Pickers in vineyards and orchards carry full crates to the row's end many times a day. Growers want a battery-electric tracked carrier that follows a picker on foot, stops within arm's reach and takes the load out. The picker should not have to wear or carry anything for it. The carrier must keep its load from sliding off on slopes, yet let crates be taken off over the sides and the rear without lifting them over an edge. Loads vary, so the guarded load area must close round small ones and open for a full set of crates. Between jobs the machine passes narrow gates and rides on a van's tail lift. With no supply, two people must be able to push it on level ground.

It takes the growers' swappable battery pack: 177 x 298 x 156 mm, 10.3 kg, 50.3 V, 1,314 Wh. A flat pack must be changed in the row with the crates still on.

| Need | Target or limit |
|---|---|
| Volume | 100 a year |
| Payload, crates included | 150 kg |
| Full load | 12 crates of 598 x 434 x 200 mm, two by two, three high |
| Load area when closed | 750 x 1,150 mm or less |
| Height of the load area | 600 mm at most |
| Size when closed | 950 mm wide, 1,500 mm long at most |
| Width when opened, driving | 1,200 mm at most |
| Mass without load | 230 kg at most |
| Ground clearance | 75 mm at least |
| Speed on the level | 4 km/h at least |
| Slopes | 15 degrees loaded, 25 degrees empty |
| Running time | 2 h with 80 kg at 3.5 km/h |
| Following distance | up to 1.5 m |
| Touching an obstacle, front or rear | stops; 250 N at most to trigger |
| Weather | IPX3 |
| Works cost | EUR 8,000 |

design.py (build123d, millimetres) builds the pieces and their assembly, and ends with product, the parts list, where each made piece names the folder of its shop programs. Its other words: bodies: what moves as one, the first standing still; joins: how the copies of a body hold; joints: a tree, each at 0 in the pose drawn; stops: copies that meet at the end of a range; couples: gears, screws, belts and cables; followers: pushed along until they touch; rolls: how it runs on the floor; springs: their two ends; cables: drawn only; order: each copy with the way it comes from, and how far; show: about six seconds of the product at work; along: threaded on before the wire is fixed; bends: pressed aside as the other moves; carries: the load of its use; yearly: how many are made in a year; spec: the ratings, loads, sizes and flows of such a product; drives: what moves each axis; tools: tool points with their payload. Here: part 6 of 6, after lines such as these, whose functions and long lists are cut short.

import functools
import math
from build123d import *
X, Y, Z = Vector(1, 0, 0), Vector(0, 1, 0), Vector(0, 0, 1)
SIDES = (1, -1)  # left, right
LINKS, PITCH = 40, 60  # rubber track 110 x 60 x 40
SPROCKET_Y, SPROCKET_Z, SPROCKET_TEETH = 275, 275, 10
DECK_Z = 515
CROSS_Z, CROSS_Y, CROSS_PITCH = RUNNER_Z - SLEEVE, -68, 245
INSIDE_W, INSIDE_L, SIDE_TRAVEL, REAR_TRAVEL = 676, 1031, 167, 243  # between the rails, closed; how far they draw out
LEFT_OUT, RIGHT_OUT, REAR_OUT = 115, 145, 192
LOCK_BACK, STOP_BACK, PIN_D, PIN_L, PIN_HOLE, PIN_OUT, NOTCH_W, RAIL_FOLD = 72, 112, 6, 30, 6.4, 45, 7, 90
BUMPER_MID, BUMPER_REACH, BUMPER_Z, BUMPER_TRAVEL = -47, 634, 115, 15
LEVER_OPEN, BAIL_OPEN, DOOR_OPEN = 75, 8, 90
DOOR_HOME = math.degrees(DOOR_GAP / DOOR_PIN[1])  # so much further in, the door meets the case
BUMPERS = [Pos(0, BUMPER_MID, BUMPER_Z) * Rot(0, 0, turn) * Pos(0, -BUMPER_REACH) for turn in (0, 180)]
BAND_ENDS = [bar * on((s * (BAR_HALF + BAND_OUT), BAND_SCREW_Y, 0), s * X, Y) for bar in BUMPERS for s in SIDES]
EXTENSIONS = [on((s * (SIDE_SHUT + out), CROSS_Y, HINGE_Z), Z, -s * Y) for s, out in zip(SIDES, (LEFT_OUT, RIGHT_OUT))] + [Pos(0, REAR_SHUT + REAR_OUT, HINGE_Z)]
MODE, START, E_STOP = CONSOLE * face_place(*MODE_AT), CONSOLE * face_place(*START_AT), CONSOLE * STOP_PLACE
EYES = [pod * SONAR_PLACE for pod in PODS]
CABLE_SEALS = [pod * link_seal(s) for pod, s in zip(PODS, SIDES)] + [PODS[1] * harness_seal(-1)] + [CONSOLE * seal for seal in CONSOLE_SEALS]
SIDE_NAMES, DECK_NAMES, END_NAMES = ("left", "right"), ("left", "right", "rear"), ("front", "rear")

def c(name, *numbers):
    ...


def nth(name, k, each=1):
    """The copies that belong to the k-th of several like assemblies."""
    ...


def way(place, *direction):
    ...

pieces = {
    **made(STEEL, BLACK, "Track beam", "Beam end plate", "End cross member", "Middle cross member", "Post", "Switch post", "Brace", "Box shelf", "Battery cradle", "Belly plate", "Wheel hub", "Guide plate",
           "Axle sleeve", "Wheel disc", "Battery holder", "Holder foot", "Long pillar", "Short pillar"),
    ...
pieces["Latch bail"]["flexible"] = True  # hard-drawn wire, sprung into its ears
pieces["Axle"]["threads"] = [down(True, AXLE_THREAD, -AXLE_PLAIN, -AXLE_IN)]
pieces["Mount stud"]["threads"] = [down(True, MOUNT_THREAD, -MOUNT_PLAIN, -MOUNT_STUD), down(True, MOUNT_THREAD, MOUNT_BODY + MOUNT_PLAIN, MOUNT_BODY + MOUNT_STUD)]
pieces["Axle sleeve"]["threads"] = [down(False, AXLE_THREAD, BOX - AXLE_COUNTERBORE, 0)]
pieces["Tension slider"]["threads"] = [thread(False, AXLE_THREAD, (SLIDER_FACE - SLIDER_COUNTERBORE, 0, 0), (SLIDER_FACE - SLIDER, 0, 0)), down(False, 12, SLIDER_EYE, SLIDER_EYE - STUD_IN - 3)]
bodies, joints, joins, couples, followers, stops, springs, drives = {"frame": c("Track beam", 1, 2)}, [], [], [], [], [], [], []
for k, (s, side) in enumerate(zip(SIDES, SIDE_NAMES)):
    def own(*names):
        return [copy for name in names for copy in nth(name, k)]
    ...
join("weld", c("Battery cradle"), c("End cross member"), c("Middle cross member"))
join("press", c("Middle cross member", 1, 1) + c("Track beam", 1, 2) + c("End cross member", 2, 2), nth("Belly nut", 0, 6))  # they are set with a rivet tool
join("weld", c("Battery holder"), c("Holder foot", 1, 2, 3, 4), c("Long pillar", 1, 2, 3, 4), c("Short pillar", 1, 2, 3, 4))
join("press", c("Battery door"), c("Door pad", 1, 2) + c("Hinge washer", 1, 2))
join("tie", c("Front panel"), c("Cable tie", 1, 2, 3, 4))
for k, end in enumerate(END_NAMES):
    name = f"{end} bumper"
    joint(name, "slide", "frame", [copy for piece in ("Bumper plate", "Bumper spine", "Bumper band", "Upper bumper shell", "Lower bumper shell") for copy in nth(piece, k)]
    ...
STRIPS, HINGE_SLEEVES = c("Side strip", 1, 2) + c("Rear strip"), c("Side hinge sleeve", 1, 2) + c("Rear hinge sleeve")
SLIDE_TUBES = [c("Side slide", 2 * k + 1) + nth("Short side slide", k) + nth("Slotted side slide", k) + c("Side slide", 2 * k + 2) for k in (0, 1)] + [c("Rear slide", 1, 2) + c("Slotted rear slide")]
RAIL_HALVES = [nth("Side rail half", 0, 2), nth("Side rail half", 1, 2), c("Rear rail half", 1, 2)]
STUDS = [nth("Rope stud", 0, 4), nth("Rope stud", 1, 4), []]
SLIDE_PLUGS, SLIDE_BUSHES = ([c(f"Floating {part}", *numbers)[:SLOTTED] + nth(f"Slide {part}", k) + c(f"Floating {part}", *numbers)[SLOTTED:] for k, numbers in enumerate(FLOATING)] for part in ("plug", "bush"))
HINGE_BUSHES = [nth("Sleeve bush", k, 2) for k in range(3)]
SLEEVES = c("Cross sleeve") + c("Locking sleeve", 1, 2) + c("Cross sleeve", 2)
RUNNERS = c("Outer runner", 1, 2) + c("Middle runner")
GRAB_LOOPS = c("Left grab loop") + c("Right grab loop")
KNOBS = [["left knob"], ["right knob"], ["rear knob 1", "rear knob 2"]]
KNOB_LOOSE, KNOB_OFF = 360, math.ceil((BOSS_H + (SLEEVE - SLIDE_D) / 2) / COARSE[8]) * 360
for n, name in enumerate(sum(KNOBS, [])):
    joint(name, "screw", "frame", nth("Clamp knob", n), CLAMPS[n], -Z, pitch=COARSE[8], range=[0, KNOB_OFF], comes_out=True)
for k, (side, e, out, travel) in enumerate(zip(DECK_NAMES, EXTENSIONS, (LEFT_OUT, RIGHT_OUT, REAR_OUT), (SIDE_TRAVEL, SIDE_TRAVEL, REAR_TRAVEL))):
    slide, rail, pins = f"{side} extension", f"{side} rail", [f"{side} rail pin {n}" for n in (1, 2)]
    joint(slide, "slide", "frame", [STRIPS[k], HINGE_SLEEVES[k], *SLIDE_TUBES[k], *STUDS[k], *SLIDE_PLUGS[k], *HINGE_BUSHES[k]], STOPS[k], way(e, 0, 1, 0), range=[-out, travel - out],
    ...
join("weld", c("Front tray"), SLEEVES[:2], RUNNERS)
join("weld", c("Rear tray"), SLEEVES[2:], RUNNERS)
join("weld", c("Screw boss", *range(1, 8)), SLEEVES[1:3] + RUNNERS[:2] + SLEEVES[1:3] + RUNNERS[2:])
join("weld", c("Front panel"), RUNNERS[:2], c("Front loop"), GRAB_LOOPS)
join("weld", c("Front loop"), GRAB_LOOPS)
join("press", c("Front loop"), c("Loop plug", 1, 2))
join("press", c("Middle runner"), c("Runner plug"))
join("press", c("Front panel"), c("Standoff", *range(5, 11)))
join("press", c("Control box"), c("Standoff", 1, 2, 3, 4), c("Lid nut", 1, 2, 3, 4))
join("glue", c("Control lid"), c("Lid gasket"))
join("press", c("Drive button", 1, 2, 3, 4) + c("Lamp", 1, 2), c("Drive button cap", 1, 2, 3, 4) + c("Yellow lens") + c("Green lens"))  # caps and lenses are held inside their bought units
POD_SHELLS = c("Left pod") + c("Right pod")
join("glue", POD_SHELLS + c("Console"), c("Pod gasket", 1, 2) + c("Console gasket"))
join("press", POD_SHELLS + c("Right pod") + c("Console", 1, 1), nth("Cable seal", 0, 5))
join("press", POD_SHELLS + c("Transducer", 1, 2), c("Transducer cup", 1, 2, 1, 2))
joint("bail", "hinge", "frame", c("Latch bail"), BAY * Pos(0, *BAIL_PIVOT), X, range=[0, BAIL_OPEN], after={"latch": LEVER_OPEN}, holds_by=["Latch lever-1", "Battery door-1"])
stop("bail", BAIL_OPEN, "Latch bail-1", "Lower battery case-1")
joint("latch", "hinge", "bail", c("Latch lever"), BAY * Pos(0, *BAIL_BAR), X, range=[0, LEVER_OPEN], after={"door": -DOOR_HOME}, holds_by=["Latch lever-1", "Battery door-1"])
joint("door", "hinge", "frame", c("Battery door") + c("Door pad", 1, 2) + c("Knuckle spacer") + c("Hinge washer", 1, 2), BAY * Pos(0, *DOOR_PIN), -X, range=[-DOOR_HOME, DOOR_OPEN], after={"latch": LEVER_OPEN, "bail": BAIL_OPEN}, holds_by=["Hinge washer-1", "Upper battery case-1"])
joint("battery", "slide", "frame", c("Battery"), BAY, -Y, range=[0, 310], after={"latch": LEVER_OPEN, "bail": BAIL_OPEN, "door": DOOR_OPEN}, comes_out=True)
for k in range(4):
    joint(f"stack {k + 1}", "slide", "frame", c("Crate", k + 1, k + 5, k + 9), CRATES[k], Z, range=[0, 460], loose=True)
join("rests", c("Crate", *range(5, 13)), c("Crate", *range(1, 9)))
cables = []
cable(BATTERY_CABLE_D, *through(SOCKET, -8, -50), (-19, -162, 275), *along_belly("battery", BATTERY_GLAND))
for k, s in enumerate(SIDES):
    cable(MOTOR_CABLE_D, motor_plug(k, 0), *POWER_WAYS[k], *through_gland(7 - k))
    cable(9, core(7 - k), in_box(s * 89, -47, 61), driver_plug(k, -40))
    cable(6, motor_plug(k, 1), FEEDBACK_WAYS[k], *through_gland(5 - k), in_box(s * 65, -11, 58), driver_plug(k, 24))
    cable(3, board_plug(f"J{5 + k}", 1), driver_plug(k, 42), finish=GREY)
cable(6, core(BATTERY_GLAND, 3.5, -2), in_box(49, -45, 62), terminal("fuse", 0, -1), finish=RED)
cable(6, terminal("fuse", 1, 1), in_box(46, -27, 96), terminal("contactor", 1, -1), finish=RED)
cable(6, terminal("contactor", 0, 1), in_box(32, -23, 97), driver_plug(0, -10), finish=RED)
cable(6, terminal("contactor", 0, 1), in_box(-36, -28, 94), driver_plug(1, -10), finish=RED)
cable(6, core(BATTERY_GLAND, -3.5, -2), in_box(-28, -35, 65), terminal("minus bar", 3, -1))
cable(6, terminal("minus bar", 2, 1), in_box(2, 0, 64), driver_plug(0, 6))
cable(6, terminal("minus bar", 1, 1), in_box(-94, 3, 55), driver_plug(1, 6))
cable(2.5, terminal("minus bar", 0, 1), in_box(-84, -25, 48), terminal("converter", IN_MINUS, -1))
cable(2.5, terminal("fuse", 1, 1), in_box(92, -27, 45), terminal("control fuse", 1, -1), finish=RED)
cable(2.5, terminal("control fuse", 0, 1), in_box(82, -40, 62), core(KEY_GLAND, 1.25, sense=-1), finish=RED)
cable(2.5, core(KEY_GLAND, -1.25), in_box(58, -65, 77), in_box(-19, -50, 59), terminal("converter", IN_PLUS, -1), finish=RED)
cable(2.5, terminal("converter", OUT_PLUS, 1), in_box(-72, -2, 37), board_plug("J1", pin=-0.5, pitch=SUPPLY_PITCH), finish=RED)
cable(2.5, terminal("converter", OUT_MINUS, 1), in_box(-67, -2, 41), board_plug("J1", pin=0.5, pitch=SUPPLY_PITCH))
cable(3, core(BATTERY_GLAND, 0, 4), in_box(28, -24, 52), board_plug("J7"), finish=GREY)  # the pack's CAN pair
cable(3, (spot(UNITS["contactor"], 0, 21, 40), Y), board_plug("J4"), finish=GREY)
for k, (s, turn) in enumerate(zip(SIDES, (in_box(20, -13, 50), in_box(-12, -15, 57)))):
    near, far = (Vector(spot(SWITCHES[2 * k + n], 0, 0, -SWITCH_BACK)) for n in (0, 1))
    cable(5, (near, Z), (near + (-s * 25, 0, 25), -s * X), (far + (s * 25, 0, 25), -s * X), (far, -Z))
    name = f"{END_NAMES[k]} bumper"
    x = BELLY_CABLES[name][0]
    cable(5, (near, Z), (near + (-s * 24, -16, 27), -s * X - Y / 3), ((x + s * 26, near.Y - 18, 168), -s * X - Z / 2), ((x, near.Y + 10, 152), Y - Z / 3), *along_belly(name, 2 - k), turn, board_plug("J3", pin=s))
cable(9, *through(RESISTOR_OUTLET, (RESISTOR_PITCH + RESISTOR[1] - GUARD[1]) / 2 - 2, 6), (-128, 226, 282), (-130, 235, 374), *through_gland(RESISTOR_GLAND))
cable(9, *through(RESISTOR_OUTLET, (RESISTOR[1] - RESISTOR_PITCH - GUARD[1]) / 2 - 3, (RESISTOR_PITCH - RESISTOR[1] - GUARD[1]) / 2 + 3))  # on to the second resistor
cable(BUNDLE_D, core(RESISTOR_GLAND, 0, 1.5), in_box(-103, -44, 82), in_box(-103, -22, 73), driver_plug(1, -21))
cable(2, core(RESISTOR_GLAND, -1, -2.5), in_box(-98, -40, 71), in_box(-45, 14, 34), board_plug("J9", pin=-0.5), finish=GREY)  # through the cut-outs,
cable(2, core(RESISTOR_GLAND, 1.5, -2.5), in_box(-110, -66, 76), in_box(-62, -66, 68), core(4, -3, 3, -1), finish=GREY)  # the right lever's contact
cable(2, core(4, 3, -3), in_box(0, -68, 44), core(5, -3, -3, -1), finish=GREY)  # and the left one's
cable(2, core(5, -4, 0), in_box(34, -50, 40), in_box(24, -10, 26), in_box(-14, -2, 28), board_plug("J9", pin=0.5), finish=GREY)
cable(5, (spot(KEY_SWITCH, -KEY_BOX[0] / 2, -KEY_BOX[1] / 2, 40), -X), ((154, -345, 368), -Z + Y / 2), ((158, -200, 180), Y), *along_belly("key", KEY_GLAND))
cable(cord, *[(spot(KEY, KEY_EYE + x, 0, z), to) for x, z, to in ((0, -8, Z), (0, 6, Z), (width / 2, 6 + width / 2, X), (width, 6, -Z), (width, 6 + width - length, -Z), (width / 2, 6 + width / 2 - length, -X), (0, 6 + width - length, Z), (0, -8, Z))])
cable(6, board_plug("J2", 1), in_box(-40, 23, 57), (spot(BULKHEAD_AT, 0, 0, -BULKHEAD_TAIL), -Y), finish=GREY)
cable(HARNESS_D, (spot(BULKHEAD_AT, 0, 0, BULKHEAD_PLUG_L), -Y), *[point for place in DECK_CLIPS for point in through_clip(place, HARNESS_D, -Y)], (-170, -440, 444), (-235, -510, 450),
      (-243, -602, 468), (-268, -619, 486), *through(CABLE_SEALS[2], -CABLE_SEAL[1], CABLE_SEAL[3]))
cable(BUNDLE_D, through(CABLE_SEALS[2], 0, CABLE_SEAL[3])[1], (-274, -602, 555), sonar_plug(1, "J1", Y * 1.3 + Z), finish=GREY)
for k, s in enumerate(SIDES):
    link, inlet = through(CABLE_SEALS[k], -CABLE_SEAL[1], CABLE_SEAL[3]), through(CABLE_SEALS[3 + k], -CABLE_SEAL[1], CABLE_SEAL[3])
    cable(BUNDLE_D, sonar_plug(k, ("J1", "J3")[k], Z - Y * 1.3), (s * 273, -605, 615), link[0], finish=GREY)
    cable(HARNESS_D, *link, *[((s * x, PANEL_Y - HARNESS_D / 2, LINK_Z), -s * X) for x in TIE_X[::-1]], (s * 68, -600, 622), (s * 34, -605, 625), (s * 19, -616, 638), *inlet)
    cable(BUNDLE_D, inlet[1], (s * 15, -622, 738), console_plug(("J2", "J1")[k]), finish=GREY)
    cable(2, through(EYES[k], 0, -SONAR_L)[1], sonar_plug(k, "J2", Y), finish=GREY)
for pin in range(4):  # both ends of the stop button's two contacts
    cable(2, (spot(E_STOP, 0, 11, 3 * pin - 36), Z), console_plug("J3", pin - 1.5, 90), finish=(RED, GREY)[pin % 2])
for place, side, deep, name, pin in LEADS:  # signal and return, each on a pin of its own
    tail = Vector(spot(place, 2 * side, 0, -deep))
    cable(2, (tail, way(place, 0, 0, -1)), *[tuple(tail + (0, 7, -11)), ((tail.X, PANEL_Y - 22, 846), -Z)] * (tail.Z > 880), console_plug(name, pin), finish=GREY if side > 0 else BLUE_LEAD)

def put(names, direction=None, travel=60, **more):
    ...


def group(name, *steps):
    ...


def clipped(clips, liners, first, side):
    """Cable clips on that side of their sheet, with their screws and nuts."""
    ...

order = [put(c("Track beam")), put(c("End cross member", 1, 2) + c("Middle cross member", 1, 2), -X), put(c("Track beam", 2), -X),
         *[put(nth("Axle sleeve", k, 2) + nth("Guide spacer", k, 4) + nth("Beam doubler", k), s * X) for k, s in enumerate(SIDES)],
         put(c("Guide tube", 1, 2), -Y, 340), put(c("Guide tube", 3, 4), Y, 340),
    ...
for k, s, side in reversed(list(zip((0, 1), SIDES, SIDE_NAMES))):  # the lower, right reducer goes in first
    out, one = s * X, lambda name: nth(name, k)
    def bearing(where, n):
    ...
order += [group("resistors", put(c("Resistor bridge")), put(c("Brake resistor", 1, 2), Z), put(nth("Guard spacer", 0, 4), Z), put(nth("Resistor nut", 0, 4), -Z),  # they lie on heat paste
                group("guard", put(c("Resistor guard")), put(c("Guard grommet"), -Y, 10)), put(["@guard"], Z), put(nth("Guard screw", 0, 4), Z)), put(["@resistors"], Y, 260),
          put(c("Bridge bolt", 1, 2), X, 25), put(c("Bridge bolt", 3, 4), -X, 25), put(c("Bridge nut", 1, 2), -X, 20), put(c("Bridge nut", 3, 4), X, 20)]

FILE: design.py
for k, end in enumerate(END_NAMES):
    inward = Vector(way(BUMPERS[k], 0, 1, 0))
    order += [put(c("Rod bush", 4 * k + 1, 4 * k + 3), -inward, 25), put(c("Rod bush", 4 * k + 2, 4 * k + 4), inward, 25), *[step for n in (2 * k, 2 * k + 1) for step in (
                  group(f"switch {n + 1}", put(nth("Bumper switch", n) + nth("Switch plunger", n)), put(c("Switch nut", 2 * n + 1), -Z, 30)), put([f"@switch {n + 1}"], Z, 25), put(c("Switch nut", 2 * n + 2), -Z, 40))],
              put(nth("Stop washer", k, 2), -Z)]
    for n, s in enumerate(SIDES, 2 * k):
        stack = nth("Spring seat", n) + nth("Bumper spring", n) + c("Spring washer", 2 * n + 1) + nth("Bumper buffer", n) + c("Spring washer", 2 * n + 2)
        order += [group(f"rod {n + 1}", put(nth("Bumper rod", n)), *[put([copy], inward, 480) for copy in stack]), put([f"@rod {n + 1}"], -inward, 400), put(nth("Rod pin", n), way(BUMPERS[k], -s, 0, 0), 40)]
    order += [group(f"{end} bar", put(nth("Bumper plate", k)), put(nth("Bumper spine", k), Z), put(nth("Ear post", k, 2) + nth("Band boss", k, 2), Z), put(nth("Rod socket", k, 2), Z), put(nth("Bumper band", k), -inward, 140),
                    *[put(nth("Band screw", n), way(BAND_ENDS[n]), 30) for n in (2 * k, 2 * k + 1)], put(nth("Lower bumper shell", k), -Z), put(nth("Lower shell screw", k, 2), -Z)),
              put([f"@{end} bar"], -inward, 140), put(nth("Rod bolt", k, 2), Z),  # they are tightened with both sockets home on the spring seats
              put(nth("Upper bumper shell", k), Z), put(nth("Ear bolt", k, 2), Z)]
order += [group("bay", put(c("Battery holder")), put(c("Holder foot", 1, 2, 3, 4), -Z, 20), *[put(nth("Long pillar", k, 2) + nth("Short pillar", k, 2), s * X, 20) for k, s in enumerate(SIDES)],
                put(c("Battery socket"), -Y, 300), put(c("Socket screw", 1, 2), Y), put(c("Lower battery case"), -Z, 120), put(c("Bay grommet"), Z, 20), put(c("Upper battery case"), Z, 120),
                *[put(nth(name, k, 4), s * X) for k, s in enumerate(SIDES) for name in ("Case screw sleeve", "Battery case screw")]),
          put(["@bay"], Z, 300), put(c("Cradle bolt", 1, 2, 3, 4), -Z, 40), put(c("Battery"), -Y, 320),
          group("door", put(c("Battery door")), put(c("Door pad", 1, 2), Y, 100), put(c("Knuckle spacer"), Y, 30), *[put(nth("Hinge washer", k), s * X, 20) for k, s in enumerate(SIDES)]),  # the washers go on their spigots clean and dry, and are never greased
          put(["@door"], -Y, 100), put(c("Door pin"), X, 170), put(c("Door pin clip", 1, 2), Z, 20),  # the lugs spring apart over the washers; a clamp draws them back while the clips go on
          group("latch", put(c("Latch bail")), put(c("Latch lever"), Y + Z, 20)), put(["@latch"], -Y, 30),
          put(c("Key switch") + c("Key"), -Y), put(c("Key switch screw", 1, 2), Y),
          group("controls", put(c("Control box")), put(c("Standoff", 1, 2, 3, 4), -Z), put(c("Lid nut", 1, 2), -X, 20), put(c("Lid nut", 3, 4), X, 20),
                *[put(c("Cable gland", n) + c("Gland seal", n) + c("Gland dome", n), -Y) for n in range(1, 7)], *[put(c("Large gland", n) + c("Large gland seal", n) + c("Large gland dome", n), -Y) for n in (1, 2, 3)],
                put(nth("Gland nut", 0, 6) + nth("Large gland nut", 0, 3), Y, 20), put(c("Harness socket"), -Y), put(c("Harness socket nut"), Y, 20),
                put(c("Servo driver"), -X, 40), put(c("Servo driver", 2), X, 40),
                *[put(nth(name, k, 2), s * X) for k, s in enumerate(SIDES) for name in ("Unit lock washer", "Unit screw")], put(c("Main fuse") + c("Control fuse") + c("Contactor") + c("Converter") + c("Minus bar") + c("Controller board"), Z, 140),
                *[put(c(name, *range(5, 15)), -Z) for name in ("Unit lock washer", "Unit screw")], put(c("Board screw", 1, 2, 3, 4), Z, 140)),
          put(["@controls"], Z, 200), put(c("Box bolt", 1, 2, 3, 4), Z, 140), put(c("Box nut", 1, 2, 3, 4), -Z, 40), group("lid", put(c("Control lid")), put(c("Lid gasket"), -Z)), put(["@lid"], Z), put(c("Lid screw", 1, 2), X, 20), put(c("Lid screw", 3, 4), -X, 20)]
deck = [put(c("Front tray")), put(SLEEVES[:2], -Z), put(RUNNERS, Z), put(c("Rear tray"), -Z), put(SLEEVES[2:], -Z), put(c("Screw boss", *range(1, 8)), -Z), put(c("Front panel"), -Y),
        group("loops", put(c("Front loop")), put(GRAB_LOOPS, Z, 20)), put(["@loops"], -Y),
        put(c("Loop plug"), -X, 20), put(c("Loop plug", 2), X, 20), put(c("Runner plug"), -Y, 20), put(c("Standoff", *range(5, 11)), Y, 20), put(c("Sonar board", 1, 2) + c("Console board"), -Y), put(c("Board screw", *range(5, 11)), -Y),
        put(c("Cable tie", 1, 2, 3, 4), in_place="tied")]
for k, side in enumerate(SIDE_NAMES):
    deck += [group(f"{side} pod", put([POD_SHELLS[k]]), put(nth("Pod gasket", k), Y, 20), *[put(nth("Cable seal", n), way(CABLE_SEALS[n]), 11) for n in ((0,), (1, 2))[k]],
                   group(f"{side} eye", put(nth("Transducer cup", k)), put(nth("Transducer", k), way(EYES[k]), 15)), put([f"@{side} eye"], way(EYES[k]), 25)),
             put([f"@{side} pod"], -Y, 80), *[put(nth(name, k, 2), -Y, 40) for name in ("Pod screw sleeve", "Pod screw")]]
front = way(START)
deck += [group("console", put(c("Console")), *[put(nth("Drive button", k) + nth("Drive button cap", k), front) for k in range(4)], put(c("Mode switch") + c("Mode lever"), front),
               put(c("Lamp") + c("Yellow lens"), front), put(c("Lamp", 2) + c("Green lens"), front),
               put(c("Start button") + c("Start button cap"), front), put(c("Button nut", 1, 2, 3, 4, 5) + c("Lamp nut", 1, 2) + c("Fixing ring"), way(START, 0, 0, -1), 130),
               put(c("Emergency stop") + c("Emergency stop head"), -Y), put(c("Fixing ring", 2), Y, 80), put(c("Cable seal", 4, 5), Z, 12), put(c("Console gasket"), Y, 20)),
         put(["@console"], -Y, 200), put(nth("Shell screw", 0, 6), Y, 20)]
for k, (side, e) in enumerate(zip(DECK_NAMES, EXTENSIONS)):
    along, out = Vector(way(e, 1, 0, 0)), Vector(way(e, 0, 1, 0))
    deck += [group(f"{side} extension", put([STRIPS[k]]), put([HINGE_SLEEVES[k]], -Z), put(SLIDE_TUBES[k], -Z), *([put(STUDS[k], -Z)] if STUDS[k] else []),
                   put(SLIDE_BUSHES[k], -out, 360), put(SLIDE_PLUGS[k], -out, 20), put(HINGE_BUSHES[k][:1], along, 20), put(HINGE_BUSHES[k][1:], -along, 20),
                   put(RAIL_HALVES[k][:1], along, 200), put(nth("Rail splice", k), -along), put(RAIL_HALVES[k][1:], -along, 200), put(nth("Splice bolt", k, 2), Z), put(nth("Splice nut", k, 2), -Z, 20),
                   put(nth("Rail stop pin", k, 2), out, 40), put(nth("Rail lock pin", k, 2), Z, 50)),
             put([f"@{side} extension"], out, 360)]
deck += [put(c("Stop bolt", 1, 2, 3) + c("Clamp knob", 1, 2, 3, 4), -Z), *clipped(c("Harness clip", 1, 2), c("Harness clip liner", 1, 2), 9, -Z)]
order += [group("deck", *deck), put(["@deck"], Z, 100), put(c("Mount nut", 2, 4, 6, 8), Z, 70), put(c("Harness plug"), -Y, 20), *[put(nth("Crate", level, 4), Z, 460) for level in range(3)]]


def driven(roll, left, right):
    return {"roll": roll, **{f"{side} track": 360 * run / (SPROCKET_TEETH * PITCH) for side, run in zip(SIDE_NAMES, (left, right))}}


show = [{"move": driven(900, 900, 900), "seconds": 1.6}, {"move": driven(1200, 1300, 1100), "seconds": 0.7}, {"move": {**driven(1500, 1500, 1500), "front bumper": BUMPER_TRAVEL}, "seconds": 0.7},
        {"move": {**driven(1400, 1400, 1400), "front bumper": 0, "door": -DOOR_HOME, **dict.fromkeys(sum(KNOBS, []), KNOB_LOOSE)}, "seconds": 0.4},
        {"move": {"left extension": SIDE_TRAVEL - LEFT_OUT, "right extension": SIDE_TRAVEL - RIGHT_OUT, "rear extension": REAR_TRAVEL - REAR_OUT, "latch": LEVER_OPEN}, "seconds": 0.6},
        {"move": {"right rail pin 1": PIN_OUT, "right rail pin 2": PIN_OUT, "bail": BAIL_OPEN}, "seconds": 0.4}, {"move": {"right rail": RAIL_FOLD, "door": DOOR_OPEN}, "seconds": 0.9}, {"move": {"battery": 200}, "seconds": 0.7}]

product = {
    "name": "Tracked follow-me harvest carrier",
    "yearly": 100,
    "pieces": pieces, "bodies": bodies, "joins": joins, "joints": joints, "stops": stops, "couples": couples, "followers": followers, "springs": springs, "drives": drives, "cables": cables, "order": order,
    "bends": [[pad, "Battery-1"] for pad in c("Door pad", 1, 2)],
    "rolls": {"along": [0, -1, 0], "wheels": []},
    "tools": [{"on": "Middle runner-1", "at": [0, CROSS_Y, DECK_Z], "payload_kg": 150}],
    "carries": [{"on": RUNNERS + STRIPS + c("Front tray") + c("Rear tray"), "newtons": 1500}],
    "show": show,
    "spec": {"grams": 195000, "volts": 48, "watts": 2000, "ip": 3, "run_hours": 2},
}
